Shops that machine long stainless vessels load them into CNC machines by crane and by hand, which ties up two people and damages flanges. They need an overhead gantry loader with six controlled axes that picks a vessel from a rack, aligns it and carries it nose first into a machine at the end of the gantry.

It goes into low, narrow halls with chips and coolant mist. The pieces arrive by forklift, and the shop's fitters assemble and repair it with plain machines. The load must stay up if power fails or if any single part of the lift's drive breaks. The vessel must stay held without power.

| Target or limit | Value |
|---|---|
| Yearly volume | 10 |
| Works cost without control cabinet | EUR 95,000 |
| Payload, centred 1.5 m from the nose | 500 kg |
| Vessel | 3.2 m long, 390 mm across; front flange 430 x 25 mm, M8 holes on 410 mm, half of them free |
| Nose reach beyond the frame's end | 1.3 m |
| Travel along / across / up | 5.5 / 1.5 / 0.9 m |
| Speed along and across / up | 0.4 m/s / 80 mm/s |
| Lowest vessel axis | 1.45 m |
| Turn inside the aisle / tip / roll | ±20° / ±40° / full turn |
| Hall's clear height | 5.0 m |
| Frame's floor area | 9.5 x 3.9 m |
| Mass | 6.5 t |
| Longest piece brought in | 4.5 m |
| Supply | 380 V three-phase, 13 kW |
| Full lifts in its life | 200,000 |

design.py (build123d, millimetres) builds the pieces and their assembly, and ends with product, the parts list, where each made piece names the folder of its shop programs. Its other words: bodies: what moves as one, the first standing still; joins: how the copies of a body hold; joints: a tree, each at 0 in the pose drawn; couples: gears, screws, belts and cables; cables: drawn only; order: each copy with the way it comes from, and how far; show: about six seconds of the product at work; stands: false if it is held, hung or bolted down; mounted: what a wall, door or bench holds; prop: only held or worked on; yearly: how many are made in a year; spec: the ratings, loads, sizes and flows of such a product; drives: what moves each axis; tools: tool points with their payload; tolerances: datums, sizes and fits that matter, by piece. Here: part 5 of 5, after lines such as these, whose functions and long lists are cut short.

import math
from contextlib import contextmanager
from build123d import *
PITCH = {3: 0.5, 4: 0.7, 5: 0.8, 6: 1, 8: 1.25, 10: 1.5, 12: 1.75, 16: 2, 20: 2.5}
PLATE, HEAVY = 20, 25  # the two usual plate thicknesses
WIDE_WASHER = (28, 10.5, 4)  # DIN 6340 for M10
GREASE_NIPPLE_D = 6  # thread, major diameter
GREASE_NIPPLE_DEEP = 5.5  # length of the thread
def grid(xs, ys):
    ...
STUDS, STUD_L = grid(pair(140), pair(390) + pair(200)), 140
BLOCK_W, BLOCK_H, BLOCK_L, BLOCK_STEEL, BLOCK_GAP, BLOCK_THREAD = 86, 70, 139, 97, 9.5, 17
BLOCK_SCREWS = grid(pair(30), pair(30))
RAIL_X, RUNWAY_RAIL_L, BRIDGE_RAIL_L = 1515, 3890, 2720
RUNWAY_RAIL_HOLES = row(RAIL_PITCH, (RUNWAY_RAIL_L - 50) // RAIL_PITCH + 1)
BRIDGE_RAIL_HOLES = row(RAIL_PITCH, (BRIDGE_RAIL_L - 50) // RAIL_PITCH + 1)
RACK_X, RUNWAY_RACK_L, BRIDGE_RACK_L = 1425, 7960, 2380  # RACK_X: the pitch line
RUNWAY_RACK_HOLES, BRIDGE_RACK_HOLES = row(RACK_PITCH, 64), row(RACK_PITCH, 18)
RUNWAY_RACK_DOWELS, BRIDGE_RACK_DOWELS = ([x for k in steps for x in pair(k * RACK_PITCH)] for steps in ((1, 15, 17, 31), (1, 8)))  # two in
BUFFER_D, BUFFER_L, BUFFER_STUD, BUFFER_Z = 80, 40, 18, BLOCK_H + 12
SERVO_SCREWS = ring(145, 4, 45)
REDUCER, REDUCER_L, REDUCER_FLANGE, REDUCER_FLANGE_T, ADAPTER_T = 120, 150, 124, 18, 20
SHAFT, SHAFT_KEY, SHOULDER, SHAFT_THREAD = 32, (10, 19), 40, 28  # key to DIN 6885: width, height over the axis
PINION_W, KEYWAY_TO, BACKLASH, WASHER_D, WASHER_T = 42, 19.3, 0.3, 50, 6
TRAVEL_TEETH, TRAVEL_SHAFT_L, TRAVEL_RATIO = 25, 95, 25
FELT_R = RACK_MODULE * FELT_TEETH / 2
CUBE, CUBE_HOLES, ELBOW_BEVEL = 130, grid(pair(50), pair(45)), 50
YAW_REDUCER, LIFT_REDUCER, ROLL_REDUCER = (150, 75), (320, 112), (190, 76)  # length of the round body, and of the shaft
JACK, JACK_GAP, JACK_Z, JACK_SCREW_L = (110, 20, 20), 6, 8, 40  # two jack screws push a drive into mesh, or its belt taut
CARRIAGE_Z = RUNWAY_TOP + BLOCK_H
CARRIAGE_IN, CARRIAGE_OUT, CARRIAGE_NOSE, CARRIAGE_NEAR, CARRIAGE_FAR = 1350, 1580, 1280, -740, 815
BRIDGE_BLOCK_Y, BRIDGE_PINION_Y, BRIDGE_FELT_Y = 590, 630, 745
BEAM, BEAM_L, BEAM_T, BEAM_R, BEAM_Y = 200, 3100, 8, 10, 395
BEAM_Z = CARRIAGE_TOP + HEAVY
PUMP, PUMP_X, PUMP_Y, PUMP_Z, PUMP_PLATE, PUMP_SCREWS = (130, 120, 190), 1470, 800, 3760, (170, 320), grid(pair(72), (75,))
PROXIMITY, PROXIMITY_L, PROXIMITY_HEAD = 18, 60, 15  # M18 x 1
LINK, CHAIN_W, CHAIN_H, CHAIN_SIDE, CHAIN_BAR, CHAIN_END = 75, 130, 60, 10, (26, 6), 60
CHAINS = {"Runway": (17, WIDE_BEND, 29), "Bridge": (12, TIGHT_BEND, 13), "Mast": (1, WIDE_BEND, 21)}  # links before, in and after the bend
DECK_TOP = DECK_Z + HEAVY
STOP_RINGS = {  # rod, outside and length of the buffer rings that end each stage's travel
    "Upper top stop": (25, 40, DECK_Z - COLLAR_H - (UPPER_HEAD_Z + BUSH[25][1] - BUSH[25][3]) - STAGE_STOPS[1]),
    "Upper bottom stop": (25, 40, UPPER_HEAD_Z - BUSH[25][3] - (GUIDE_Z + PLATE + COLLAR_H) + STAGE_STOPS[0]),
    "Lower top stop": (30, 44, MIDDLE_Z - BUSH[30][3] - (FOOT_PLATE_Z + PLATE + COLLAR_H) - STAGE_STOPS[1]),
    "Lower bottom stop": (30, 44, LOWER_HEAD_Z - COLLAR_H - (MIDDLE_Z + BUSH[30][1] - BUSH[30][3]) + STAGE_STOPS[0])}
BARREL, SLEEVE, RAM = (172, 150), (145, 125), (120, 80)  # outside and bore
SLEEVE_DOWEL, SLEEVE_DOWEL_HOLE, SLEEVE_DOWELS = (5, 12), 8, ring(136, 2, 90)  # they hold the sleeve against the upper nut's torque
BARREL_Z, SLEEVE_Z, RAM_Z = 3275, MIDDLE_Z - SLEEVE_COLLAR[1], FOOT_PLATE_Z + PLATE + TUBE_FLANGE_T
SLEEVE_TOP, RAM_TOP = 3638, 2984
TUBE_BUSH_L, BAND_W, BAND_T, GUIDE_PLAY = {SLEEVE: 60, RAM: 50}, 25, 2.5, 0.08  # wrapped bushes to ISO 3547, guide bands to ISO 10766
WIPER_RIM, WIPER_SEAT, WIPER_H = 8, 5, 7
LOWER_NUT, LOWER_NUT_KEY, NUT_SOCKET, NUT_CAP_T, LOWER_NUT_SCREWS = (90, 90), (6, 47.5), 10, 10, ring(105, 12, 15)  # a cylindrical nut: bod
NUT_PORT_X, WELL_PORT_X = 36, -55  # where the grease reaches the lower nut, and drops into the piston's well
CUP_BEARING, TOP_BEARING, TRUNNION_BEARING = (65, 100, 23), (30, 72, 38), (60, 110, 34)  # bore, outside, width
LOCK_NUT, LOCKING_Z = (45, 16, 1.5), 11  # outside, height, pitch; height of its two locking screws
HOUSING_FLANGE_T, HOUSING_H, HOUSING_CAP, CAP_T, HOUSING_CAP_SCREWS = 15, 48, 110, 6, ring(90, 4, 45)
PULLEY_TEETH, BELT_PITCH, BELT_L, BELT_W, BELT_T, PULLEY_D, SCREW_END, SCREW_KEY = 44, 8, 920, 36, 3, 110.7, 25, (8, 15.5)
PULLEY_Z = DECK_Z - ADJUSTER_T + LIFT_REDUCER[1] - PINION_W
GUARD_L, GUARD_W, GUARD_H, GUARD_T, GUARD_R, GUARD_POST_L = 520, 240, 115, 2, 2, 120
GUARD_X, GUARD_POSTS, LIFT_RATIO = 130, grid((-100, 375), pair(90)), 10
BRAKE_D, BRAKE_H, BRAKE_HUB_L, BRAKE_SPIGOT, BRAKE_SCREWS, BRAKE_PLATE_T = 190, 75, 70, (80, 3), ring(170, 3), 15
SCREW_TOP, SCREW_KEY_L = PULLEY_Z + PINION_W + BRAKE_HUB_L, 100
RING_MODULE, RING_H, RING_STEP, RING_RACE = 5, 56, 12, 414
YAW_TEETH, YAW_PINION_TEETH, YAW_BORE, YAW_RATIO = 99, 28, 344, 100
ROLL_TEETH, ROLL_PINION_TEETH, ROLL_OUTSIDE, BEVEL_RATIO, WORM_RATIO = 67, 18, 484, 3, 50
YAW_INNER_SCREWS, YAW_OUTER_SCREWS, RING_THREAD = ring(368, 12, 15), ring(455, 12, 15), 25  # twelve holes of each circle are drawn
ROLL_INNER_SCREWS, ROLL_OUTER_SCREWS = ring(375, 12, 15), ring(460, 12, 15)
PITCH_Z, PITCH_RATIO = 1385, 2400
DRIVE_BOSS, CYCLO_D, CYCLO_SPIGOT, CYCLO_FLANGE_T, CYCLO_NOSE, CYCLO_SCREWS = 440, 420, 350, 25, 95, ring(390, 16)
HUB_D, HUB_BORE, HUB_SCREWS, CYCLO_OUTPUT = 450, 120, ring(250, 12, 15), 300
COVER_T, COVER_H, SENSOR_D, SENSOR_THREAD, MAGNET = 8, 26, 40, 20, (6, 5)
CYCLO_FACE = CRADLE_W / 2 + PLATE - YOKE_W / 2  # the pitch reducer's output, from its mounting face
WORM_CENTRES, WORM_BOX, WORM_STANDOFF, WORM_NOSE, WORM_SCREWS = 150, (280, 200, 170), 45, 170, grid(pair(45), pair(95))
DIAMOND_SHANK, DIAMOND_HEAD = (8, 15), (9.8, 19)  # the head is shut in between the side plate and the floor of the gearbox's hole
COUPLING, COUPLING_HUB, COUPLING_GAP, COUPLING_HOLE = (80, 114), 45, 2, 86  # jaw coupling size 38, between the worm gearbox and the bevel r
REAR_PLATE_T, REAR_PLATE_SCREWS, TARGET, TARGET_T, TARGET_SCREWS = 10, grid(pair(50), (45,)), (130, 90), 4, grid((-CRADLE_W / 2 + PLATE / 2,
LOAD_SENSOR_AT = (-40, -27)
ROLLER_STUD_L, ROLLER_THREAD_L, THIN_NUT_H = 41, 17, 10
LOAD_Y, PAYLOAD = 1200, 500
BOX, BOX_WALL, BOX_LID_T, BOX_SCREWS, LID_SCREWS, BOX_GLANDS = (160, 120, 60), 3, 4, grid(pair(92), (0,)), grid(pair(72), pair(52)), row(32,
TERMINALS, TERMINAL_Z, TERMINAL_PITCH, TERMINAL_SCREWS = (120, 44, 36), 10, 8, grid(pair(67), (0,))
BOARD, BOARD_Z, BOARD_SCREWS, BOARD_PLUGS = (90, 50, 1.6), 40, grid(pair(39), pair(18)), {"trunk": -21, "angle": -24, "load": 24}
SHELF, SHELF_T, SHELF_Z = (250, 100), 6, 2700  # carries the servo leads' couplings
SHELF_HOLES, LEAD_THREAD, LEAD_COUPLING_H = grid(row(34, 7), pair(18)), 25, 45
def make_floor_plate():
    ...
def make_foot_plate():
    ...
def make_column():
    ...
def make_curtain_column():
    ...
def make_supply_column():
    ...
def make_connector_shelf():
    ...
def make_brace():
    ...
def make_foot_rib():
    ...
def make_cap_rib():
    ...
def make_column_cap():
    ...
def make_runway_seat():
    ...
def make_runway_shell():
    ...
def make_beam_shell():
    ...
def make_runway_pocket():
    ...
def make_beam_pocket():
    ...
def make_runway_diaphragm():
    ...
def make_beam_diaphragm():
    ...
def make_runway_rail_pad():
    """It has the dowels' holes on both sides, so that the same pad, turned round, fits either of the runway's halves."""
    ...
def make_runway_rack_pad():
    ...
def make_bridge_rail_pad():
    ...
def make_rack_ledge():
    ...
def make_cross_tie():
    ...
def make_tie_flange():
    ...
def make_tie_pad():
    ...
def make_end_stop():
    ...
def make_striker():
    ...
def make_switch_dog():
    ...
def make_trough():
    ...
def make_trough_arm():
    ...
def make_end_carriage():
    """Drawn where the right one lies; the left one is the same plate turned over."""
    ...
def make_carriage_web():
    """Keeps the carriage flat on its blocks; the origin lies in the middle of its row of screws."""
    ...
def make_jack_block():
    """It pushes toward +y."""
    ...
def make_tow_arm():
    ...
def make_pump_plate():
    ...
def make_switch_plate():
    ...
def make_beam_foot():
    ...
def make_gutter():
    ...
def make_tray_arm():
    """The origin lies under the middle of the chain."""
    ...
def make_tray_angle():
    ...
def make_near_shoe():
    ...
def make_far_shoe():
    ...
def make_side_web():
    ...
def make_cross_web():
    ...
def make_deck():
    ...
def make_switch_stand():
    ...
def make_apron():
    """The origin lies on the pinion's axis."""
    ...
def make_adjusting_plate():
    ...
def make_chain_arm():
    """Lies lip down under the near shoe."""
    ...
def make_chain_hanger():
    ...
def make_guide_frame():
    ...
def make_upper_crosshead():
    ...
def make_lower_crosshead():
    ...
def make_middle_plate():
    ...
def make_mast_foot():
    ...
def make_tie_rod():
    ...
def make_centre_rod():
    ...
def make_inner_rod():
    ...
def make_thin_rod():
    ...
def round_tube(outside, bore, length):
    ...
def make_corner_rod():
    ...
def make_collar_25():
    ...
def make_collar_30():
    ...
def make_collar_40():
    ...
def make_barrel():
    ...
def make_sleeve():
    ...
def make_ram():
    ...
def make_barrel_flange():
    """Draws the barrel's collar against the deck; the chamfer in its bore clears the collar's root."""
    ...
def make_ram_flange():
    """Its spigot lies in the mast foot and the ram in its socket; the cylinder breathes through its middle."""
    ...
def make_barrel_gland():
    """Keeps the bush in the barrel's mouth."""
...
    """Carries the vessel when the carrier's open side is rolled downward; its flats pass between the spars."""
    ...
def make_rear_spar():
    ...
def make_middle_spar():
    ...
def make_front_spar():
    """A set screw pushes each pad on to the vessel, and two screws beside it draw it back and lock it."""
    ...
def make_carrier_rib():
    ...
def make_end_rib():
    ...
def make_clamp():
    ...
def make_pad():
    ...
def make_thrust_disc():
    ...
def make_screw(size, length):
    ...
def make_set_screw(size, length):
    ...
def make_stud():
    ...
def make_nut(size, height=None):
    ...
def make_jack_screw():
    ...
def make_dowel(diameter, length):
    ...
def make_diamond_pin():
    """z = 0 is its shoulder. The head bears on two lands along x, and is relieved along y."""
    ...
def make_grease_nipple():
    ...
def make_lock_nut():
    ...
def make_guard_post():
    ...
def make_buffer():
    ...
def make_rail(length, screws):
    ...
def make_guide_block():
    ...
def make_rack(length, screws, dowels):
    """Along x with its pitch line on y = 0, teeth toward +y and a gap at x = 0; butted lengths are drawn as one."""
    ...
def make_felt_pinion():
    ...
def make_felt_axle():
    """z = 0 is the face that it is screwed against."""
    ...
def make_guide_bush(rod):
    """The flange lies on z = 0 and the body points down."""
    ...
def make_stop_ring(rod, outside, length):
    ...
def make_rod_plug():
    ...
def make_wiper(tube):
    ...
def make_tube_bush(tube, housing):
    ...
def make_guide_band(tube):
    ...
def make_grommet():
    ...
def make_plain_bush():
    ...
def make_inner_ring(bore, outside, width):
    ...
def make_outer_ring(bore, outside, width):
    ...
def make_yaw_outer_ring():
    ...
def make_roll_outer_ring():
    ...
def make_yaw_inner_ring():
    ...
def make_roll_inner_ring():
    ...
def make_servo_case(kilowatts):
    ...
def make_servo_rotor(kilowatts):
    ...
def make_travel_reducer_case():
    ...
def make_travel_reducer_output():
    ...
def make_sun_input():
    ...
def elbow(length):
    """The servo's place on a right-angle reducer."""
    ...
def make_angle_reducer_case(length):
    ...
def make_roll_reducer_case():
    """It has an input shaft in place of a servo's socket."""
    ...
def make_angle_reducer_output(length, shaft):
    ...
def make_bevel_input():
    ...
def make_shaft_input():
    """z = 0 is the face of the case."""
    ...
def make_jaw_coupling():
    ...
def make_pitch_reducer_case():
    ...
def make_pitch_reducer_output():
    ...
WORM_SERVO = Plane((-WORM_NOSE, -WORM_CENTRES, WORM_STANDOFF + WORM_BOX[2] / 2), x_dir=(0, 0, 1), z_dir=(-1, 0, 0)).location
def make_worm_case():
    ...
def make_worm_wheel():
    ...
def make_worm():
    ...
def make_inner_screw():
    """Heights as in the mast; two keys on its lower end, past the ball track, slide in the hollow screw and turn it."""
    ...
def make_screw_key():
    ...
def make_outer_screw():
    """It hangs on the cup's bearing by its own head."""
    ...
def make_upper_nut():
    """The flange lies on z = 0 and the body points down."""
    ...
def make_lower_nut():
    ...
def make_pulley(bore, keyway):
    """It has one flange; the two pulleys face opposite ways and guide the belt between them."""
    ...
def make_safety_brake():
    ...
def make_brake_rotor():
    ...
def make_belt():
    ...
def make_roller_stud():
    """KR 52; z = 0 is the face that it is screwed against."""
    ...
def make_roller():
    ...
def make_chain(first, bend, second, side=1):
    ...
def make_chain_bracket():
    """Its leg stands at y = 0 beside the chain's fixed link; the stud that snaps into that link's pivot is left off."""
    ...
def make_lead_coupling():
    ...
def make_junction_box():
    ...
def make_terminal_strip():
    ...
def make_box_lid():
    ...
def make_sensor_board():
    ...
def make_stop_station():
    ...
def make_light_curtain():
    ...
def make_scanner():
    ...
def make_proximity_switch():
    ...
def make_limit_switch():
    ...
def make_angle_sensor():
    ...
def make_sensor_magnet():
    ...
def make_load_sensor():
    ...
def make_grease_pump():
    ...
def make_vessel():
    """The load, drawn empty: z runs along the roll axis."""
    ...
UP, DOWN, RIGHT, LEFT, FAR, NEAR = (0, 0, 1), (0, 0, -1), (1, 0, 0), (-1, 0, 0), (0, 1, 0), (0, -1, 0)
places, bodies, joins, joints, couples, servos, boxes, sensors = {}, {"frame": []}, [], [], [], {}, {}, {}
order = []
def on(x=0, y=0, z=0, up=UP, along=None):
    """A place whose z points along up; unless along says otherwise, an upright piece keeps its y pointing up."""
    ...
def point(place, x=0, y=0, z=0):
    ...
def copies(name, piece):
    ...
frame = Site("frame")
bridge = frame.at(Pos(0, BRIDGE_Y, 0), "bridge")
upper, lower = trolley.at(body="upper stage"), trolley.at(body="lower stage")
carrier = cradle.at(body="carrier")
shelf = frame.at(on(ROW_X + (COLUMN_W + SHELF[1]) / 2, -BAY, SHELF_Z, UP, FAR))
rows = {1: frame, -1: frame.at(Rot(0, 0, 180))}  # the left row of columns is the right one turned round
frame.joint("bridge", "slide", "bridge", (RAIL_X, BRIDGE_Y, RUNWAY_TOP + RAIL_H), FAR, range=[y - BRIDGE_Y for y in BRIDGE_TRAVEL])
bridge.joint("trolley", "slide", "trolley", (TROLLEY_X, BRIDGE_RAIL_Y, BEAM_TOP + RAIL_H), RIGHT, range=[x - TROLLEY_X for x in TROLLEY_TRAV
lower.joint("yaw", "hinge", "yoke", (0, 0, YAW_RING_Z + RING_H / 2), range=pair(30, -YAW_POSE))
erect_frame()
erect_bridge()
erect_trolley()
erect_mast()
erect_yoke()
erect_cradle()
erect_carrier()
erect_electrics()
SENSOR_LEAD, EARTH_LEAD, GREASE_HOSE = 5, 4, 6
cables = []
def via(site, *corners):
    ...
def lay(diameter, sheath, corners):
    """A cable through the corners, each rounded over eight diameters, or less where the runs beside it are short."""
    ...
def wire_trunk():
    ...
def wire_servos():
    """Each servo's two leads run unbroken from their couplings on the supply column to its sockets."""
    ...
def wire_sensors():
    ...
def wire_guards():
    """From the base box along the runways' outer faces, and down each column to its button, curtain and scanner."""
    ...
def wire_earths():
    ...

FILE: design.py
def pipe_grease():
    """A hose from the pump to the axle of each felt pinion on the bridge, and one inside the ram from its nipple to the lower nut; the trolley's felt is greased by hand."""
    lay(GREASE_HOSE, "white plastic", via(lower, (NUT_PORT_X, 0, RAM_Z), (NUT_PORT_X, 0, RAM_TOP - NUT_SOCKET)))
    level, outlet, behind = BEAM_Z + 15, PUMP_Y + PUMP[1] / 2, BEAM_Y + BEAM / 2 + 5
    for side in (1, -1):
        x, axle, aside = PUMP_X - 35 + side * 12, side * (RACK_X - FELT_R), CARRIAGE_NOSE - 30
        way = [(axle - 60, outlet, level), (axle - 60, BRIDGE_FELT_Y, level)] if side > 0 else [(aside, outlet + 20, level), (aside, behind, level), (-aside, behind, level), (-aside, BRIDGE_FELT_Y, level)]
        lay(GREASE_HOSE, "white plastic", via(bridge, (x, outlet, PUMP_Z - PUMP[2] / 2), (x, outlet, level), *way, (axle, BRIDGE_FELT_Y, level), (axle, BRIDGE_FELT_Y, CARRIAGE_Z + 14)))


wire_trunk()
wire_servos()
wire_sensors()
wire_guards()
wire_earths()
pipe_grease()

if __name__ == "__main__":
    assembly = Compound(children=[
        *copies("Floor plate", make_floor_plate()),  # Floor plate
        *copies("Stud", make_stud()),  # Stud
        *copies("Nut", make_nut(20)),  # Nut
        *copies("Foot plate", make_foot_plate()),  # Foot plate
        *copies("Supply column", make_supply_column()),  # Supply column
        *copies("Connector shelf", make_connector_shelf()),  # Connector shelf
        *copies("Column cap", make_column_cap()),  # Column cap
        *copies("Foot rib", make_foot_rib()),  # Foot rib
        *copies("Cap rib", make_cap_rib()),  # Cap rib
        *copies("Brace", make_brace()),  # Brace
        *copies("Curtain column", make_curtain_column()),  # Curtain column
        *copies("Column", make_column()),  # Column
        *copies("Runway shell", make_runway_shell()),  # Runway shell
        *copies("Runway pocket", make_runway_pocket()),  # Runway pocket
        *copies("Runway diaphragm", make_runway_diaphragm()),  # Runway diaphragm
        *copies("Runway rail pad", make_runway_rail_pad()),  # Runway rail pad
        *copies("Runway rack pad", make_runway_rack_pad()),  # Runway rack pad
        *copies("Tie pad", make_tie_pad()),  # Tie pad
        *copies("Runway seat", make_runway_seat()),  # Runway seat
        *copies("Switch dog", make_switch_dog()),  # Switch dog
        *copies("Trough arm", make_trough_arm()),  # Trough arm
        *copies("Trough", make_trough()),  # Trough
        *copies("Runway rail", make_rail(RUNWAY_RAIL_L, RUNWAY_RAIL_HOLES)),  # Runway rail
        *copies("Runway rack", make_rack(RUNWAY_RACK_L, RUNWAY_RACK_HOLES, RUNWAY_RACK_DOWELS)),  # Runway rack
        *copies("Guide block", make_guide_block()),  # Guide block
        *copies("End stop", make_end_stop()),  # End stop
        *copies("Buffer", make_buffer()),  # Buffer
        *copies("Cross tie", make_cross_tie()),  # Cross tie
        *copies("Tie flange", make_tie_flange()),  # Tie flange
        *copies("End carriage", make_end_carriage()),  # End carriage
        *copies("Striker", make_striker()),  # Striker
        *copies("Carriage web", make_carriage_web()),  # Carriage web
        *copies("Jack block", make_jack_block()),  # Jack block
        *copies("Jack screw", make_jack_screw()),  # Jack screw
        *copies("Tow arm", make_tow_arm()),  # Tow arm
        *copies("Pump plate", make_pump_plate()),  # Pump plate
        *copies("Travel reducer", make_travel_reducer_case()),  # Travel reducer
        *copies("Travel reducer output", make_travel_reducer_output()),  # Travel reducer output
        *copies("Travel reducer input", make_sun_input()),  # Travel reducer input
        *copies("Travel pinion", make_travel_pinion()),  # Travel pinion
        *copies("End washer", make_end_washer()),  # End washer
        *copies("Servo 2 kW", make_servo_case(2)),  # Servo 2 kW
        *copies("Rotor 2 kW", make_servo_rotor(2)),  # Rotor 2 kW
        *copies("Felt pinion", make_felt_pinion()),  # Felt pinion
        *copies("Felt axle", make_felt_axle()),  # Felt axle
        *copies("Beam shell", make_beam_shell()),  # Beam shell
        *copies("Beam pocket", make_beam_pocket()),  # Beam pocket
        *copies("Beam diaphragm", make_beam_diaphragm()),  # Beam diaphragm
        *copies("Beam foot", make_beam_foot()),  # Beam foot
        *copies("Bridge rail pad", make_bridge_rail_pad()),  # Bridge rail pad
        *copies("Rack ledge", make_rack_ledge()),  # Rack ledge
        *copies("Gutter", make_gutter()),  # Gutter
        *copies("Bridge rail", make_rail(BRIDGE_RAIL_L, BRIDGE_RAIL_HOLES)),  # Bridge rail
        *copies("Tray arm", make_tray_arm()),  # Tray arm
        *copies("Bridge rack", make_rack(BRIDGE_RACK_L, BRIDGE_RACK_HOLES, BRIDGE_RACK_DOWELS)),  # Bridge rack
        *copies("Tray angle", make_tray_angle()),  # Tray angle
        *copies("Grease pump", make_grease_pump()),  # Grease pump
        *copies("Switch plate", make_switch_plate()),  # Switch plate
        *copies("Limit switch", make_limit_switch()),  # Limit switch
        *copies("Deck", make_deck()),  # Deck
        *copies("Switch stand", make_switch_stand()),  # Switch stand
        *copies("Proximity switch", make_proximity_switch()),  # Proximity switch
        *copies("Side web", make_side_web()),  # Side web
        *copies("Cross web", make_cross_web()),  # Cross web
        *copies("Near shoe", make_near_shoe()),  # Near shoe
        *copies("Far shoe", make_far_shoe()),  # Far shoe
        *copies("Apron", make_apron()),  # Apron
        *copies("Chain hanger", make_chain_hanger()),  # Chain hanger
        *copies("Chain arm", make_chain_arm()),  # Chain arm
        *copies("Adjusting plate", make_adjusting_plate()),  # Adjusting plate
        *copies("Guide bush 40", make_guide_bush(40)),  # Guide bush 40
        *copies("Collar 25", make_collar_25()),  # Collar 25
        *copies("Middle plate", make_middle_plate()),  # Middle plate
        *copies("Plain bush", make_plain_bush()),  # Plain bush
        *copies("Guide bush 30", make_guide_bush(30)),  # Guide bush 30
        *copies("Collar 40", make_collar_40()),  # Collar 40
        *copies("Ram gland", make_ram_gland()),  # Ram gland
        *copies("Ram wiper", make_wiper(RAM)),  # Ram wiper
        *copies("Ram flange", make_ram_flange()),  # Ram flange
        *copies("Ram", make_ram()),  # Ram
        *copies("Ram piston", make_ram_piston()),  # Ram piston
        *copies("Nut cap", make_nut_cap()),  # Nut cap
        *copies("Grease nipple", make_grease_nipple()),  # Grease nipple
        *copies("Ram bush", make_tube_bush(RAM, SLEEVE)),  # Ram bush
        *copies("Ram band", make_guide_band(SLEEVE)),  # Ram band
        *copies("Lower ball nut", make_lower_nut()),  # Lower ball nut
        *copies("Hollow ball screw", make_outer_screw()),  # Hollow ball screw
        *copies("Sleeve", make_sleeve()),  # Sleeve
        *copies("Sleeve bush", make_tube_bush(SLEEVE, BARREL)),  # Sleeve bush
        *copies("Sleeve band", make_guide_band(BARREL)),  # Sleeve band
        *copies("Barrel gland", make_barrel_gland()),  # Barrel gland
        *copies("Sleeve wiper", make_wiper(SLEEVE)),  # Sleeve wiper
        *copies("Bearing cup", make_bearing_cup()),  # Bearing cup
        *copies("Cup bearing outer ring", make_outer_ring(*CUP_BEARING)),  # Cup bearing outer ring
        *copies("Cup bearing inner ring", make_inner_ring(*CUP_BEARING)),  # Cup bearing inner ring
        *copies("Cup spacer", make_cup_spacer()),  # Cup spacer
        *copies("Piston", make_piston()),  # Piston
        *copies("Upper ball nut", make_upper_nut()),  # Upper ball nut
        *copies("Ball screw", make_inner_screw()),  # Ball screw
        *copies("Centre rod", make_centre_rod()),  # Centre rod
        *copies("Set screw M8x10", make_set_screw(8, 10)),  # Set screw M8x10
        *copies("Lower crosshead", make_lower_crosshead()),  # Lower crosshead
        *copies("Collar 30", make_collar_30()),  # Collar 30
        *copies("Inner rod", make_inner_rod()),  # Inner rod
        *copies("Lower bottom stop", make_stop_ring(*STOP_RINGS["Lower bottom stop"])),  # Lower bottom stop
        *copies("Lower top stop", make_stop_ring(*STOP_RINGS["Lower top stop"])),  # Lower top stop
        *copies("Mast foot", make_mast_foot()),  # Mast foot
        *copies("Grommet", make_grommet()),  # Grommet
        *copies("Thin rod", make_thin_rod()),  # Thin rod
        *copies("Yaw inner ring", make_yaw_inner_ring()),  # Yaw inner ring
        *copies("Yaw outer ring", make_yaw_outer_ring()),  # Yaw outer ring
        *copies("Corner rod", make_corner_rod()),  # Corner rod
        *copies("Guide frame", make_guide_frame()),  # Guide frame
        *copies("Tie rod", make_tie_rod()),  # Tie rod
        *copies("Upper bottom stop", make_stop_ring(*STOP_RINGS["Upper bottom stop"])),  # Upper bottom stop
        *copies("Upper crosshead", make_upper_crosshead()),  # Upper crosshead
        *copies("Guide bush 25", make_guide_bush(25)),  # Guide bush 25
        *copies("Upper top stop", make_stop_ring(*STOP_RINGS["Upper top stop"])),  # Upper top stop
        *copies("Barrel flange", make_barrel_flange()),  # Barrel flange
        *copies("Barrel", make_barrel()),  # Barrel
        *copies("Rod plug", make_rod_plug()),  # Rod plug
        *copies("Screw housing", make_screw_housing()),  # Screw housing
        *copies("Screw bearing outer ring", make_outer_ring(*TOP_BEARING)),  # Screw bearing outer ring
        *copies("Screw bearing inner ring", make_inner_ring(*TOP_BEARING)),  # Screw bearing inner ring
        *copies("Housing cap", make_housing_cap()),  # Housing cap
        *copies("Lock nut M30", make_lock_nut()),  # Lock nut M30
        *copies("Screw key", make_screw_key()),  # Screw key
        *copies("Lift reducer", make_angle_reducer_case(LIFT_REDUCER[0])),  # Lift reducer
        *copies("Lift reducer output", make_angle_reducer_output(*LIFT_REDUCER)),  # Lift reducer output
        *copies("Lift reducer input", make_bevel_input()),  # Lift reducer input
        *copies("Drive pulley", make_pulley(SHAFT, SHAFT_KEY)),  # Drive pulley
        *copies("Servo 3 kW", make_servo_case(3)),  # Servo 3 kW
        *copies("Rotor 3 kW", make_servo_rotor(3)),  # Rotor 3 kW
        *copies("Screw pulley", make_pulley(SCREW_END, SCREW_KEY)),  # Screw pulley
        *copies("Belt", make_belt()),  # Belt
        *copies("Guard post", make_guard_post()),  # Guard post
        *copies("Belt guard", make_belt_guard()),  # Belt guard
        *copies("Brake pillar", make_brake_pillar()),  # Brake pillar
        *copies("Brake plate", make_brake_plate()),  # Brake plate
        *copies("Safety brake", make_safety_brake()),  # Safety brake
        *copies("Brake rotor", make_brake_rotor()),  # Brake rotor
        *copies("Yaw reducer", make_angle_reducer_case(YAW_REDUCER[0])),  # Yaw reducer
        *copies("Yaw reducer output", make_angle_reducer_output(*YAW_REDUCER)),  # Yaw reducer output
        *copies("Yaw reducer input", make_bevel_input()),  # Yaw reducer input
        *copies("Yaw pinion", make_yaw_pinion()),  # Yaw pinion
        *copies("Servo 1 kW", make_servo_case(1)),  # Servo 1 kW
        *copies("Rotor 1 kW", make_servo_rotor(1)),  # Rotor 1 kW
        *copies("Post foot", make_post_foot()),  # Post foot
        *copies("Post arm", make_post_arm()),  # Post arm
        *copies("Post", make_post()),  # Post
        *copies("Post plate", make_post_plate()),  # Post plate
        *copies("Post gusset", make_post_gusset()),  # Post gusset
        *copies("Post cap", make_post_cap()),  # Post cap
        *copies("Turntable", make_turntable()),  # Turntable
        *copies("Riser", make_riser()),  # Riser
        *copies("Saddle", make_saddle()),  # Saddle
        *copies("Yoke top", make_yoke_top()),  # Yoke top
        *copies("Drive leg", make_drive_leg()),  # Drive leg
        *copies("Idle leg", make_idle_leg()),  # Idle leg
        *copies("Yoke cheek", make_yoke_cheek()),  # Yoke cheek
        *copies("Yoke belly", make_yoke_belly()),  # Yoke belly
        *copies("Drive side plate", make_drive_side_plate()),  # Drive side plate
        *copies("Corner block", make_corner_block()),  # Corner block
        *copies("Band", make_band()),  # Band
        *copies("Bulkhead", make_bulkhead()),  # Bulkhead
        *copies("Idle side plate", make_idle_side_plate()),  # Idle side plate
        *copies("Pitch reducer", make_pitch_reducer_case()),  # Pitch reducer
        *copies("Pitch reducer output", make_pitch_reducer_output()),  # Pitch reducer output
        *copies("Pitch reducer input", make_sun_input()),  # Pitch reducer input
        *copies("Hub disc", make_hub_disc()),  # Hub disc
        *copies("Hub washer", make_hub_washer()),  # Hub washer
        *copies("Trunnion", make_trunnion()),  # Trunnion
        *copies("Trunnion housing", make_trunnion_housing()),  # Trunnion housing
        *copies("Trunnion bearing outer ring", make_outer_ring(*TRUNNION_BEARING)),  # Trunnion bearing outer ring
        *copies("Trunnion bearing inner ring", make_inner_ring(*TRUNNION_BEARING)),  # Trunnion bearing inner ring
        *copies("Trunnion washer", make_trunnion_washer()),  # Trunnion washer
        *copies("Sensor magnet", make_sensor_magnet()),  # Sensor magnet
        *copies("Trunnion cap", make_trunnion_cap()),  # Trunnion cap
        *copies("Angle sensor", make_angle_sensor()),  # Angle sensor
        *copies("Roll reducer", make_roll_reducer_case()),  # Roll reducer
        *copies("Roll reducer output", make_angle_reducer_output(*ROLL_REDUCER)),  # Roll reducer output
        *copies("Roll reducer input", make_shaft_input()),  # Roll reducer input
        *copies("Roll outer ring", make_roll_outer_ring()),  # Roll outer ring
        *copies("Roll inner ring", make_roll_inner_ring()),  # Roll inner ring
        *copies("Roll pinion", make_roll_pinion()),  # Roll pinion
        *copies("Worm gearbox", make_worm_case()),  # Worm gearbox
        *copies("Worm wheel", make_worm_wheel()),  # Worm wheel
        *copies("Worm", make_worm()),  # Worm
        *copies("Jaw coupling", make_jaw_coupling()),  # Jaw coupling
        *copies("Rear plate", make_rear_plate()),  # Rear plate
        *copies("Target plate", make_target_plate()),  # Target plate
        *copies("Load sensor", make_load_sensor()),  # Load sensor
        *copies("Base ring", make_base_ring()),  # Base ring
        *copies("Rear spar", make_rear_spar()),  # Rear spar
        *copies("Running ring", make_running_ring()),  # Running ring
        *copies("Middle spar", make_middle_spar()),  # Middle spar
        *copies("Front spar", make_front_spar()),  # Front spar
        *copies("End rib", make_end_rib()),  # End rib
        *copies("Carrier rib", make_carrier_rib()),  # Carrier rib
        *copies("Ring liner", make_ring_liner()),  # Ring liner
        *copies("Pad", make_pad()),  # Pad
        *copies("Thrust disc", make_thrust_disc()),  # Thrust disc
        *copies("Oval flange", make_oval_flange()),  # Oval flange
        *copies("Roller stem", make_roller_stem()),  # Roller stem
        *copies("Roller stud", make_roller_stud()),  # Roller stud
        *copies("Roller", make_roller()),  # Roller
        *copies("Roller nut", make_nut(20, THIN_NUT_H)),  # Roller nut
        *copies("Strap", make_strap()),  # Strap

        *copies("Junction box", make_junction_box()),  # Junction box
        *copies("Terminal strip", make_terminal_strip()),  # Terminal strip
        *copies("Box lid", make_box_lid()),  # Box lid
        *copies("Sensor board", make_sensor_board()),  # Sensor board
        *copies("Emergency stop", make_stop_station()),  # Emergency stop
        *copies("Light curtain", make_light_curtain()),  # Light curtain
        *copies("Safety scanner", make_scanner()),  # Safety scanner
        *copies("Lead coupling", make_lead_coupling()),  # Lead coupling
        *copies("Chain bracket", make_chain_bracket()),  # Chain bracket
        *copies("Runway chain", make_chain(*CHAINS["Runway"])),  # Runway chain
        *copies("Bridge chain", make_chain(*CHAINS["Bridge"], side=-1)),  # Bridge chain
        *copies("Mast chain", make_chain(*CHAINS["Mast"])),  # Mast chain
        *copies("Vessel", make_vessel()),  # Vessel
        *copies("Clamp", make_clamp()),  # Clamp
        *copies("Clamp screw", make_screw(8, 45)),  # Clamp screw
        *copies("Wide washer", round_tube(*WIDE_WASHER)),  # Wide washer
        *copies("Nut M6", make_nut(6)),  # Nut M6
        *copies("Nut M8", make_nut(8)),  # Nut M8
        *copies("Dowel 5x12", make_dowel(*SLEEVE_DOWEL)),  # Dowel 5x12
        *copies("Dowel 8x24", make_dowel(8, 24)),  # Dowel 8x24
        *copies("Dowel 8x40", make_dowel(8, 40)),  # Dowel 8x40
        *copies("Dowel 10x30", make_dowel(10, 30)),  # Dowel 10x30
        *copies("Diamond pin", make_diamond_pin()),  # Diamond pin
        *copies("Set screw M5x6", make_set_screw(5, 6)),  # Set screw M5x6
        *copies("Set screw M8x16", make_set_screw(8, 16)),  # Set screw M8x16
        *copies("Set screw M10x35", make_set_screw(10, 35)),  # Set screw M10x35
        *copies("Screw M3x8", make_screw(3, 8)),  # Screw M3x8
        *copies("Screw M4x8", make_screw(4, 8)),  # Screw M4x8
        *copies("Screw M4x12", make_screw(4, 12)),  # Screw M4x12
        *copies("Screw M4x20", make_screw(4, 20)),  # Screw M4x20
        *copies("Screw M4x35", make_screw(4, 35)),  # Screw M4x35
        *copies("Screw M5x8", make_screw(5, 8)),  # Screw M5x8
        *copies("Screw M5x12", make_screw(5, 12)),  # Screw M5x12
        *copies("Screw M5x20", make_screw(5, 20)),  # Screw M5x20
        *copies("Screw M5x30", make_screw(5, 30)),  # Screw M5x30
        *copies("Screw M6x10", make_screw(6, 10)),  # Screw M6x10
        *copies("Screw M6x12", make_screw(6, 12)),  # Screw M6x12
        *copies("Screw M6x16", make_screw(6, 16)),  # Screw M6x16
        *copies("Screw M6x20", make_screw(6, 20)),  # Screw M6x20
        *copies("Screw M6x25", make_screw(6, 25)),  # Screw M6x25
        *copies("Screw M6x45", make_screw(6, 45)),  # Screw M6x45
        *copies("Screw M6x60", make_screw(6, 60)),  # Screw M6x60
        *copies("Screw M8x16", make_screw(8, 16)),  # Screw M8x16
        *copies("Screw M8x20", make_screw(8, 20)),  # Screw M8x20
        *copies("Screw M8x25", make_screw(8, 25)),  # Screw M8x25
        *copies("Screw M8x30", make_screw(8, 30)),  # Screw M8x30
        *copies("Screw M8x35", make_screw(8, 35)),  # Screw M8x35
        *copies("Screw M8x45", make_screw(8, 45)),  # Screw M8x45
        *copies("Screw M8x110", make_screw(8, 110)),  # Screw M8x110
        *copies("Screw M10x25", make_screw(10, 25)),  # Screw M10x25
        *copies("Screw M10x30", make_screw(10, 30)),  # Screw M10x30
        *copies("Screw M10x35", make_screw(10, 35)),  # Screw M10x35
        *copies("Screw M10x40", make_screw(10, 40)),  # Screw M10x40
        *copies("Screw M10x45", make_screw(10, 45)),  # Screw M10x45
        *copies("Screw M10x50", make_screw(10, 50)),  # Screw M10x50
        *copies("Screw M10x60", make_screw(10, 60)),  # Screw M10x60
        *copies("Screw M10x90", make_screw(10, 90)),  # Screw M10x90
        *copies("Screw M10x120", make_screw(10, 120)),  # Screw M10x120
        *copies("Screw M12x25", make_screw(12, 25)),  # Screw M12x25
        *copies("Screw M12x35", make_screw(12, 35)),  # Screw M12x35
        *copies("Screw M12x40", make_screw(12, 40)),  # Screw M12x40
        *copies("Screw M12x45", make_screw(12, 45)),  # Screw M12x45
        *copies("Screw M12x140", make_screw(12, 140)),  # Screw M12x140
        *copies("Screw M16x35", make_screw(16, 35)),  # Screw M16x35
        *copies("Screw M16x45", make_screw(16, 45)),  # Screw M16x45
        *copies("Screw M16x50", make_screw(16, 50)),  # Screw M16x50
        *copies("Screw M16x70", make_screw(16, 70)),  # Screw M16x70
    ])


# ======== Product

WHITE, BLACK, BLUE = "#d9dad6 paint", "#26272b paint", "#182c9c paint"
S235, S355, C45, ALLOY, SHAFTING = "mild steel S235", "structural steel S355", "steel C45", "alloy steel 42CrMo4", "hardened shaft steel"
ALUMINIUM, STAINLESS = "aluminium 6061-T6", "stainless steel 304"


def made(material, finish, *names, **more):
    return {name: {"folder": name.lower().replace(" ", "_"), "material": material, "finish": finish, **more} for name in names}


def bought(name, finish, grams, threads=(), material="steel"):
    return {"bought": name, "material": material, "finish": finish, "grams": grams, **({"threads": list(threads)} if threads else {})}


def threads(size, points, z0, z1, male=False, pitch=None, place=Location()):
    return [{"male": male, "d": size, "pitch": pitch or PITCH[size], "from": point(place, x, y, z0), "to": point(place, x, y, z1)} for x, y in points]


def reducer_pieces(kind, name, finish, grams, shaft, inlet=None, more=()):
    case = threads(10, SERVO_SCREWS, 0, REDUCER_FLANGE_T) + (threads(8, SERVO_SCREWS, 0, -ADAPTER_T, place=inlet) if inlet else []) + list(more)
    return {f"{kind} reducer": bought(name, finish, grams, case),
            f"{kind} reducer output": bought(name, "ground steel", 2400, threads(10, CENTRE, 0.5 - shaft, SHAFT_THREAD - shaft)),
            f"{kind} reducer input": bought(name, "ground steel", 500)}


def servo_pieces(kilowatts, torque, grams):
    name = f"AC servo motor 130 flange, 400 V {kilowatts} kW, {torque} N m at 3000 rpm, with 24 V brake and absolute encoder"
    return {f"Servo {kilowatts} kW": bought(name, "black paint", 0.75 * grams, material="aluminium"), f"Rotor {kilowatts} kW": bought(name, "ground steel", 0.25 * grams)}


def bearing_pieces(piece, name, grams):
    return {f"{piece} {half} ring": bought(name, "ground steel", grams / 2, material="bearing steel") for half in ("inner", "outer")}


def drive(joint, motor, rated, peak, speed):
    return {"joint": joint, "by": servos[motor][2], "rated": rated, "peak": peak, "speed": speed, "brake": True}


CENTRE = [(0, 0)]
GUIDE, LIFT_SCREWS = "profile rail and carriage 45, standard, 77 kN", "telescopic ball screw set, made to order: 40 x 10 with flanged nut, 72 kN, in hollow 63 x 10 with cylindrical nut, 88 kN"
YAW_RING, ROLL_RING = "crossed roller slewing ring 414, 99 outer teeth module 5, sealed", "crossed roller slewing ring 414, 67 inner teeth module 5, sealed"
CYCLOIDAL, WORM_GEARBOX = f"cycloidal reducer with planetary first stage, {PITCH_RATIO}:1, 9 kN m", f"worm gearbox size 150, {WORM_RATIO}:1, output shaft stepped to 32"
BRAKE = "spring-applied brake size 16, 125 N m, 24 V 55 W"
FELT, CAM_ROLLER = "felt lubrication pinion module 4 with axle", "cam follower KR 52"

product = {
    "name": "Six-axis overhead gantry loader with telescopic mast",
    "yearly": 10,
    "pieces": {
        **made(S235, WHITE, "Foot plate", "Column", "Curtain column", "Supply column", "Brace", "Foot rib", "Cap rib", "Column cap", "Runway seat", "Runway shell",
               "Runway pocket", "Runway diaphragm", "Runway rail pad", "Runway rack pad", "Cross tie", "Tie flange", "Tie pad", "End stop", "Switch dog", "Trough", "Trough arm",
               "Connector shelf"),
        **made(S235, WHITE, "End carriage", "Tow arm", "Pump plate", "Switch plate", "Beam shell", "Beam pocket", "Beam diaphragm", "Beam foot", "Bridge rail pad", "Rack ledge",
               "Gutter", "Tray arm", "Tray angle", "Carriage web", "Striker", "Jack block"),
        **made(S235, WHITE, "Side web", "Cross web", "Near shoe", "Far shoe", "Apron", "Chain hanger", "Switch stand", "Belt guard", "Post foot", "Post arm", "Post", "Post plate", "Post gusset", "Post cap"),
        **made(S355, WHITE, "Deck"),
        **made(S235, "#55565a paint", "Floor plate", threads=threads(20, STUDS, 0, PLATE)),
        **made(S235, "#9a9ca3 paint", "Chain arm"),
        **made(S355, "#9a9ca3 paint", "Turntable", "Riser", "Saddle"),
        **made(S235, "#8c8348 paint", "Adjusting plate"),
        **made(S235, "blackened steel", "Guide frame", "Upper crosshead", "Lower crosshead", "Middle plate", "Oval flange", "Roller stem", "Housing cap", "Cup spacer", "Brake pillar", "Brake plate"),
        **made(S355, "blackened steel", "Mast foot", "Barrel gland", "Ram gland"),
        **made(S235, "zinc steel", "End washer"),
        **made(ALUMINIUM, "aluminium", "Trunnion washer"),
        **made(S355, BLACK, "Yoke top", "Yoke cheek", "Yoke belly", "Drive leg", "Idle leg", "Hub disc"),
        **made(ALLOY, "chrome", "Barrel"),  # quenched and tempered, for the root of its collar
        **made(S355, "chrome", "Sleeve", "Ram"),
        **made(SHAFTING, "chrome", "Tie rod", "Centre rod", "Inner rod", "Thin rod", "Corner rod"),
        **made(C45, "nickel", "Collar 25", "Collar 30", "Collar 40"),
        **made(C45, "blackened steel", "Barrel flange", "Ram flange", "Piston", "Ram piston", "Nut cap", "Bearing cup", "Screw housing", "Trunnion housing", "Trunnion cap"),
        **made("case-hardening steel 16MnCr5", "blackened steel", "Travel pinion", "Yaw pinion", "Roll pinion"),
        **made(ALLOY, "steel", "Trunnion"),
        **made(ALUMINIUM, "#e6e6e4 paint", "Drive side plate", "Idle side plate", "Band", "Corner block", "Strap", "Bulkhead"),
        **made(ALUMINIUM, "#e6e6e4 paint", "Rear plate", threads=threads(30, [LOAD_SENSOR_AT], 0, REAR_PLATE_T, pitch=1.5)),
        **made(ALUMINIUM, "#c4bcb0 paint", "Target plate"),
        **made(STAINLESS, "stainless steel", "Base ring", "Rear spar", "Middle spar", "Front spar", "Carrier rib", "End rib", "Clamp", "Thrust disc"),
        **made("wear steel 450 HB", "steel", "Running ring", "Hub washer"),
        **made("acetal (POM)", "white plastic", "Pad", "Ring liner"),
        **made("FR4", "green", "Sensor board"),
        **{name: {"bought": "ISO4762 " + name.split()[1], "finish": "blackened steel"} for name in places if name.startswith("Screw M")},
        **{name: {"bought": "ISO4026 " + name.split()[2], "finish": "blackened steel"} for name in places if name.startswith("Set screw")},
        "Stud": {"bought": f"ROD M20x{STUD_L}", "finish": "blackened steel"},
        "Nut": {"bought": "ISO4032 M20", "finish": "blackened steel"},
        **{f"Nut M{size}": {"bought": f"ISO4032 M{size}", "finish": "blackened steel"} for size in (6, 8)},
        **{name: {"bought": "ISO2338 " + name.split()[1], "finish": "ground steel"} for name in places if name.startswith("Dowel")},
        "Diamond pin": bought("hardened diamond locating pin, shank {} p6 x {}, head {} x {}".format(*DIAMOND_SHANK, *DIAMOND_HEAD), "ground steel", 13),
        "Jack screw": {"bought": f"ISO4017 M8x{JACK_SCREW_L}", "finish": "blackened steel"},
        "Clamp screw": {"bought": "ISO4762 M8x45", "finish": "stainless steel"},
        "Wide washer": bought("hardened clamping washer DIN 6340 for M10, 28 x 4", "blackened steel", 16),
        "Grease nipple": bought("grease nipple M6, DIN 71412 A, straight", "zinc steel", 3.1, threads(GREASE_NIPPLE_D, CENTRE, -GREASE_NIPPLE_DEEP, 0, True), "zinc steel"),
        "Lock nut M30": bought("precision lock nut M30x1.5 for two radial locking screws", "blackened steel", 100,
                               threads(30, CENTRE, 0, LOCK_NUT[1], pitch=LOCK_NUT[2]) + [threads(5, CENTRE, 15, LOCK_NUT[0] / 2, place=on(0, 0, LOCKING_Z, way))[0] for way in (NEAR, FAR)]),
        "Screw key": bought(f"parallel key DIN 6885 B 8 x 7 x {SCREW_KEY_L}", "steel", 44),
        "Guard post": bought(f"hexagon standoff M8 x {GUARD_POST_L}", "zinc steel", 115, threads(8, CENTRE, 0, -14, True) + threads(8, CENTRE, GUARD_POST_L, GUARD_POST_L - 20)),
        "Buffer": bought("polyurethane crane buffer 80 x 40 with M12 stud, 350 J", "black rubber", 300, threads(12, CENTRE, 0, -BUFFER_STUD, True), "TPU"),
        "Runway rail": bought(GUIDE, "ground steel", 40500),
        "Bridge rail": bought(GUIDE, "blackened steel", 28700),
        "Guide block": bought(GUIDE, "ground steel", 2750, threads(10, BLOCK_SCREWS, BLOCK_H, BLOCK_H - BLOCK_THREAD)),
        "Runway rack": bought(f"hardened rack module 4, 39 x 39, {RUNWAY_RACK_L} long in butted lengths", "blackened steel", 84000),
        "Bridge rack": bought(f"hardened rack module 4, 39 x 39, {BRIDGE_RACK_L} long in butted lengths", "blackened steel", 25000),
        "Felt pinion": bought(FELT, "#7a5040 plastic", 40, material="felt"),
        "Felt axle": bought(FELT, "zinc steel", 130, threads(10, CENTRE, 0, -14, True)),
        **{f"Guide bush {rod}": bought(f"PTFE-lined linear plain bush in the sizes of LMK{rod}, square flange, with wipers", "nickel", grams) for rod, grams in ((25, 300), (30, 470), (40, 1060))},
        **{name: bought(f"polyurethane buffer ring {rod} x {outside} x {length}", "black rubber", length, material="TPU") for name, (rod, outside, length) in STOP_RINGS.items()},
        **{f"{name} wiper": bought(f"rod wiper {d} x {d + WIPER_RIM} x {WIPER_H}", "black rubber", 30, material="rubber NBR") for name, (d, _) in (("Sleeve", SLEEVE), ("Ram", RAM))},
        **{f"{name} bush": bought(f"PTFE-lined wrapped bush {tube[0]} x {housing[1]} x {TUBE_BUSH_L[tube]}", "steel", grams) for name, tube, housing, grams in (("Sleeve", SLEEVE, BARREL, 520), ("Ram", RAM, SLEEVE, 360))},
        **{f"{name} band": bought(f"bronze-filled PTFE guide band {BAND_T} x {BAND_W} for a {bore} bore", "#6b5a3c plastic", 80, material="PTFE") for name, (_, bore) in (("Sleeve", BARREL), ("Ram", SLEEVE))},
        "Grommet": bought("rubber cable sleeve for a 60 hole", "black rubber", 15, material="rubber"),
        "Rod plug": bought("vented tube plug for a 26 bore", "black rubber", 10, material="TPU"),
        "Plain bush": bought("wrapped bush 25 x 28 x 20", "bronze", 19, material="bronze"),
        **bearing_pieces("Screw bearing", "double-row angular contact thrust bearing 30 x 72 x 38, sealed, 65 kN", 720),
        **bearing_pieces("Cup bearing", "tapered roller bearing 32013, 65 x 100 x 23, 84 kN", 630),
        **bearing_pieces("Trunnion bearing", "sealed spherical roller bearing BS2-2212-2RS, 60 x 110 x 34", 1300),
        "Ball screw": bought(LIFT_SCREWS, "ground steel", 7600, threads(30, CENTRE, PULLEY_Z, DECK_TOP + HOUSING_FLANGE_T - 3, True, 1.5)
                             + threads(10, CENTRE, SCREW_TOP - 0.5, SCREW_TOP - SHAFT_THREAD)),
        "Hollow ball screw": bought(LIFT_SCREWS, "ground steel", 9200),
        "Upper ball nut": bought(LIFT_SCREWS, "ground steel", 1500),
        "Lower ball nut": bought(LIFT_SCREWS, "ground steel", 2300),
        "Safety brake": bought(BRAKE, "blackened steel", 12500, threads(8, BRAKE_SCREWS, 0, 13)),
        "Brake rotor": bought(BRAKE, "steel", 1800),
        "Screw pulley": bought("timing pulley 8M, 44 teeth, one flange, bore 25 with keyway", "blackened steel", 2700),
        "Drive pulley": bought("timing pulley 8M, 44 teeth, one flange, bore 32 with keyway", "blackened steel", 2600),
        "Belt": bought(f"timing belt 8M-{BELT_L}-{BELT_W}, carbon cord", "black rubber", 160, material="rubber"),
        **servo_pieces(1, 3.2, 7000),
        **servo_pieces(2, 6.4, 10000),
        **servo_pieces(3, 9.6, 13000),
        **reducer_pieces("Travel", f"planetary reducer 120, {TRAVEL_RATIO}:1, 330 N m", "aluminium", 6500, TRAVEL_SHAFT_L, Pos(0, 0, REDUCER_L)),
        **reducer_pieces("Lift", f"right-angle planetary reducer 120, {LIFT_RATIO}:1, 230 N m, with extended output housing", "#262a48 paint", 14500, LIFT_REDUCER[1], elbow(LIFT_REDUCER[0])),
        **reducer_pieces("Yaw", f"right-angle planetary reducer 120, {YAW_RATIO}:1, 330 N m", "aluminium", 11000, YAW_REDUCER[1], elbow(YAW_REDUCER[0])),
        **reducer_pieces("Roll", f"right-angle reducer 120 with 32 input shaft, {BEVEL_RATIO}:1, 330 N m, 660 peak", BLACK, 12000, ROLL_REDUCER[1],
                         more=threads(8, CUBE_HOLES, ROLL_REDUCER[0] + CUBE, ROLL_REDUCER[0] + CUBE - 12)),
        "Pitch reducer": bought(CYCLOIDAL, BLACK, 62000, threads(8, SERVO_SCREWS, CYCLO_NOSE, CYCLO_NOSE - ADAPTER_T)),
        "Pitch reducer output": bought(CYCLOIDAL, "blackened steel", 52000, threads(16, HUB_SCREWS, CYCLO_FACE, CYCLO_FACE + 30)),
        "Pitch reducer input": bought(CYCLOIDAL, "ground steel", 500),
        "Worm gearbox": bought(WORM_GEARBOX, BLUE, 58000, threads(12, WORM_SCREWS, 0, RING_THREAD) + threads(8, SERVO_SCREWS, 0, -ADAPTER_T, place=WORM_SERVO), "cast iron"),
        "Worm wheel": bought(WORM_GEARBOX, "ground steel", 17000),
        "Jaw coupling": bought("jaw coupling size 38, steel hubs, bores 32 with keyways, 325 N m", "blackened steel", 3000,
                               threads(8, grid((0,), (COUPLING_HUB / 3, COUPLING[1] - 2 * COUPLING_HUB / 3)), KEYWAY_TO, COUPLING[0] / 2, place=on(up=RIGHT))),
        "Worm": bought(WORM_GEARBOX, "ground steel", 2500),
        "Yaw inner ring": bought(YAW_RING, "steel", 13000, threads(12, YAW_INNER_SCREWS, RING_H, RING_H - RING_THREAD)),
        "Yaw outer ring": bought(YAW_RING, "steel", 19000, threads(12, YAW_OUTER_SCREWS, 0, RING_THREAD)),
        "Roll inner ring": bought(ROLL_RING, "steel", 14000, threads(12, ROLL_INNER_SCREWS, RING_H, RING_H - RING_THREAD)),
        "Roll outer ring": bought(ROLL_RING, "steel", 17000, threads(12, ROLL_OUTER_SCREWS, 0, RING_THREAD)),
        "Roller stud": bought(CAM_ROLLER, "blackened steel", 160, threads(20, CENTRE, ROLLER_THREAD_L - ROLLER_STUD_L, -ROLLER_STUD_L, True, 1.5)),
        "Roller nut": {"bought": "ISO4035 M20x1.5", "finish": "blackened steel"},
        "Roller": bought(CAM_ROLLER, "ground steel", 300),
        **{f"{name} chain": bought(f"energy chain {CHAIN_H} x {CHAIN_W}, pitch {LINK}, {sum(links) - 1} links", "#232325 plastic", 190 * sum(links), material="PA6") for name, links in CHAINS.items()},
        "Chain bracket": bought(f"fixed-end bracket for energy chain {CHAIN_H}", "zinc steel", 85),
        "Lead coupling": bought("M23 bulkhead coupling, keyed and screened, 630 V 30 A", "nickel", 110, threads(LEAD_THREAD, CENTRE, 0, -2 * SHELF_T, True, 1.5), "brass"),
        "Junction box": bought("junction box 160 x 120 x 60, IP65, with glands", "#b9bcc2 paint", 700,
                               threads(4, LID_SCREWS, BOX[2], BOX[2] - 12) + threads(4, TERMINAL_SCREWS, TERMINAL_Z, TERMINAL_Z - 8), "aluminium"),
        "Terminal strip": bought("multi-level terminal block with keyed plugs, for 24 V 10 A", "#8b8d90 plastic", 220, threads(3, BOARD_SCREWS, BOARD_Z, BOARD_Z - 8), "PA6"),
        "Box lid": bought("junction box lid 160 x 120 with gasket", "#b9bcc2 paint", 200, material="aluminium"),
        "Emergency stop": bought("emergency stop station 68 x 68, 40 mm head, 2 NC, 24 V", "#e0b818 plastic", 200, material="PC"),
        "Light curtain": bought("safety light curtain bar 1300, 24 V 5 W", "#c9a92c paint", 1800, material="aluminium"),
        "Safety scanner": bought("safety laser scanner, 275 degrees, 5.5 m field, 24 V 7 W", "#c9a92c paint", 1150, material="aluminium"),
        "Proximity switch": bought("inductive safety switch M18, 8 mm, 24 V 0.5 W", "nickel", 70, threads(PROXIMITY, CENTRE, 0, -PROXIMITY_L, True, 1), "brass"),
        "Limit switch": bought("roller lever limit switch, 2 NC, 24 V", "#c8c8c4 plastic", 180, material="PBT"),
        "Angle sensor": bought("magnetic absolute angle sensor M20, 24 V 1 W", "black plastic", 120, threads(20, CENTRE, 0, -COVER_T, True, 1.5), "aluminium"),
        "Sensor magnet": {"bought": "MAGNET {}x{}".format(*MAGNET)},  # magnetised across its diameter
        "Load sensor": bought("optical distance sensor M30, 24 V 1 W", "black plastic", 150, threads(30, CENTRE, 0, -50, True, 1.5), "brass"),
        "Grease pump": bought("electric grease pump 2 l, 24 V 30 W", "#3a3a3c plastic", 3500, material="aluminium"),
        "Vessel": {**bought("flanged stainless vessel, the load", "stainless steel", 100000, material="stainless steel"), "prop": True},
    },
    "bodies": bodies,
    "joins": joins,
    "joints": joints,
    "couples": couples,
    # Each pair is set and held tight, and its two dowel holes are then drilled and reamed H7 through both pieces.
    "tolerances": {"together": [["Drive side plate", "Hub disc"], ["Idle side plate", "Trunnion"], ["Deck", "Brake pillar"], ["Brake pillar", "Brake plate"], ["Sleeve", "Ram gland"]]},
    "drives": [
        drive("bridge", "bridge right", 2800, 7000, 500),
        drive("bridge", "bridge left", 2800, 7000, 500),
        drive("trolley", "trolley", 2800, 7000, 500),
        drive("lift", "lift", 45000, 60000, 50),  # at the upper stage; the load moves twice as fast, with half the force
        drive("yaw", "yaw", 1000, 2000, 10),
        drive("pitch", "pitch", 9000, 15000, 5),
        drive("roll", "roll", 1000, 2000, 10),
    ],
    "tools": [{"on": "Front spar-3", "at": point(carrier.frame, 0, LOAD_Y, 0), "payload_kg": PAYLOAD}],
    # Rails, all from the floor cabinet (left out):
    #   380 V three-phase, behind an isolator and a 25 A breaker, through two safety contactors to seven servo drives, and from these to the couplings on the supply column;
    #   24 V fused at 10 A for the eight brakes; 24 V fused at 4 A to the base box, for sensors and the grease pump; earth, bonded to its own screw beside each box.
    # Motors, each on its own drive (peak current): bridge right, bridge left, trolley and pitch 2 kW (14 A); lift 3 kW (20 A); yaw and roll 1 kW (7 A).
    #   Phases, earth and the brake's pair, switched by the drive's brake output, run in that servo's own screened power lead (4 x 1.5 + 2 x 0.5 mm2),
    #   and its absolute encoder answers through its own lead. No motor lead enters a box.
    #   The lift's drive limits its force to 1.2 times what the head and the rated load ask, and stops on a snag or when the load is set down.
    # The 24 V trunk: base box, runway chain, bridge box, bridge chain, trolley box, mast chain, yoke box.
    #   Bridge box: the bridge's overtravel switches (safety inputs) and the grease pump (output).
    #   Trolley box: the trolley's and the lift's overtravel switches (safety inputs) and the screw's brake (safety output).
    #   Yoke box: angle and load sensors (inputs), through the board.
    # Six emergency stops and two scanners reach the two-channel safety controller through the base box; it stops the drives, sets the brakes and drops the contactors.
    # The scanners find people: their fields lie 250 above the floor and cover the aisle to 8 m each way, 2.2 m beyond the load's reach (ISO 13855).
    # The light curtains only tell the controller when the head crosses into the next bay; the hall's walls and interlocked doors (left out) close the sides.
    "cables": cables,
    "order": order,
    "show": [
        {"move": {"lift": 300}, "seconds": 1.2},
        {"move": {"bridge": -1200, "trolley": -350, "yaw": -15}, "seconds": 1.8},
        {"move": {"pitch": -20, "roll": 180}, "seconds": 1.5},
        {"move": {"pitch": 0, "yaw": 12, "trolley": 350, "lift": 100}, "seconds": 1.5},
        {"move": {"bridge": 0, "trolley": 0, "lift": 0, "yaw": 0, "roll": 0}, "seconds": 2},
    ],
    "stands": False,
    "mounted": [name for name in bodies["frame"] if name.startswith("Floor plate")],  # by four M20 anchors each, which belong to the floor
    "spec": {"grams": 5300000, "volts": 380, "watts": 13000},
}
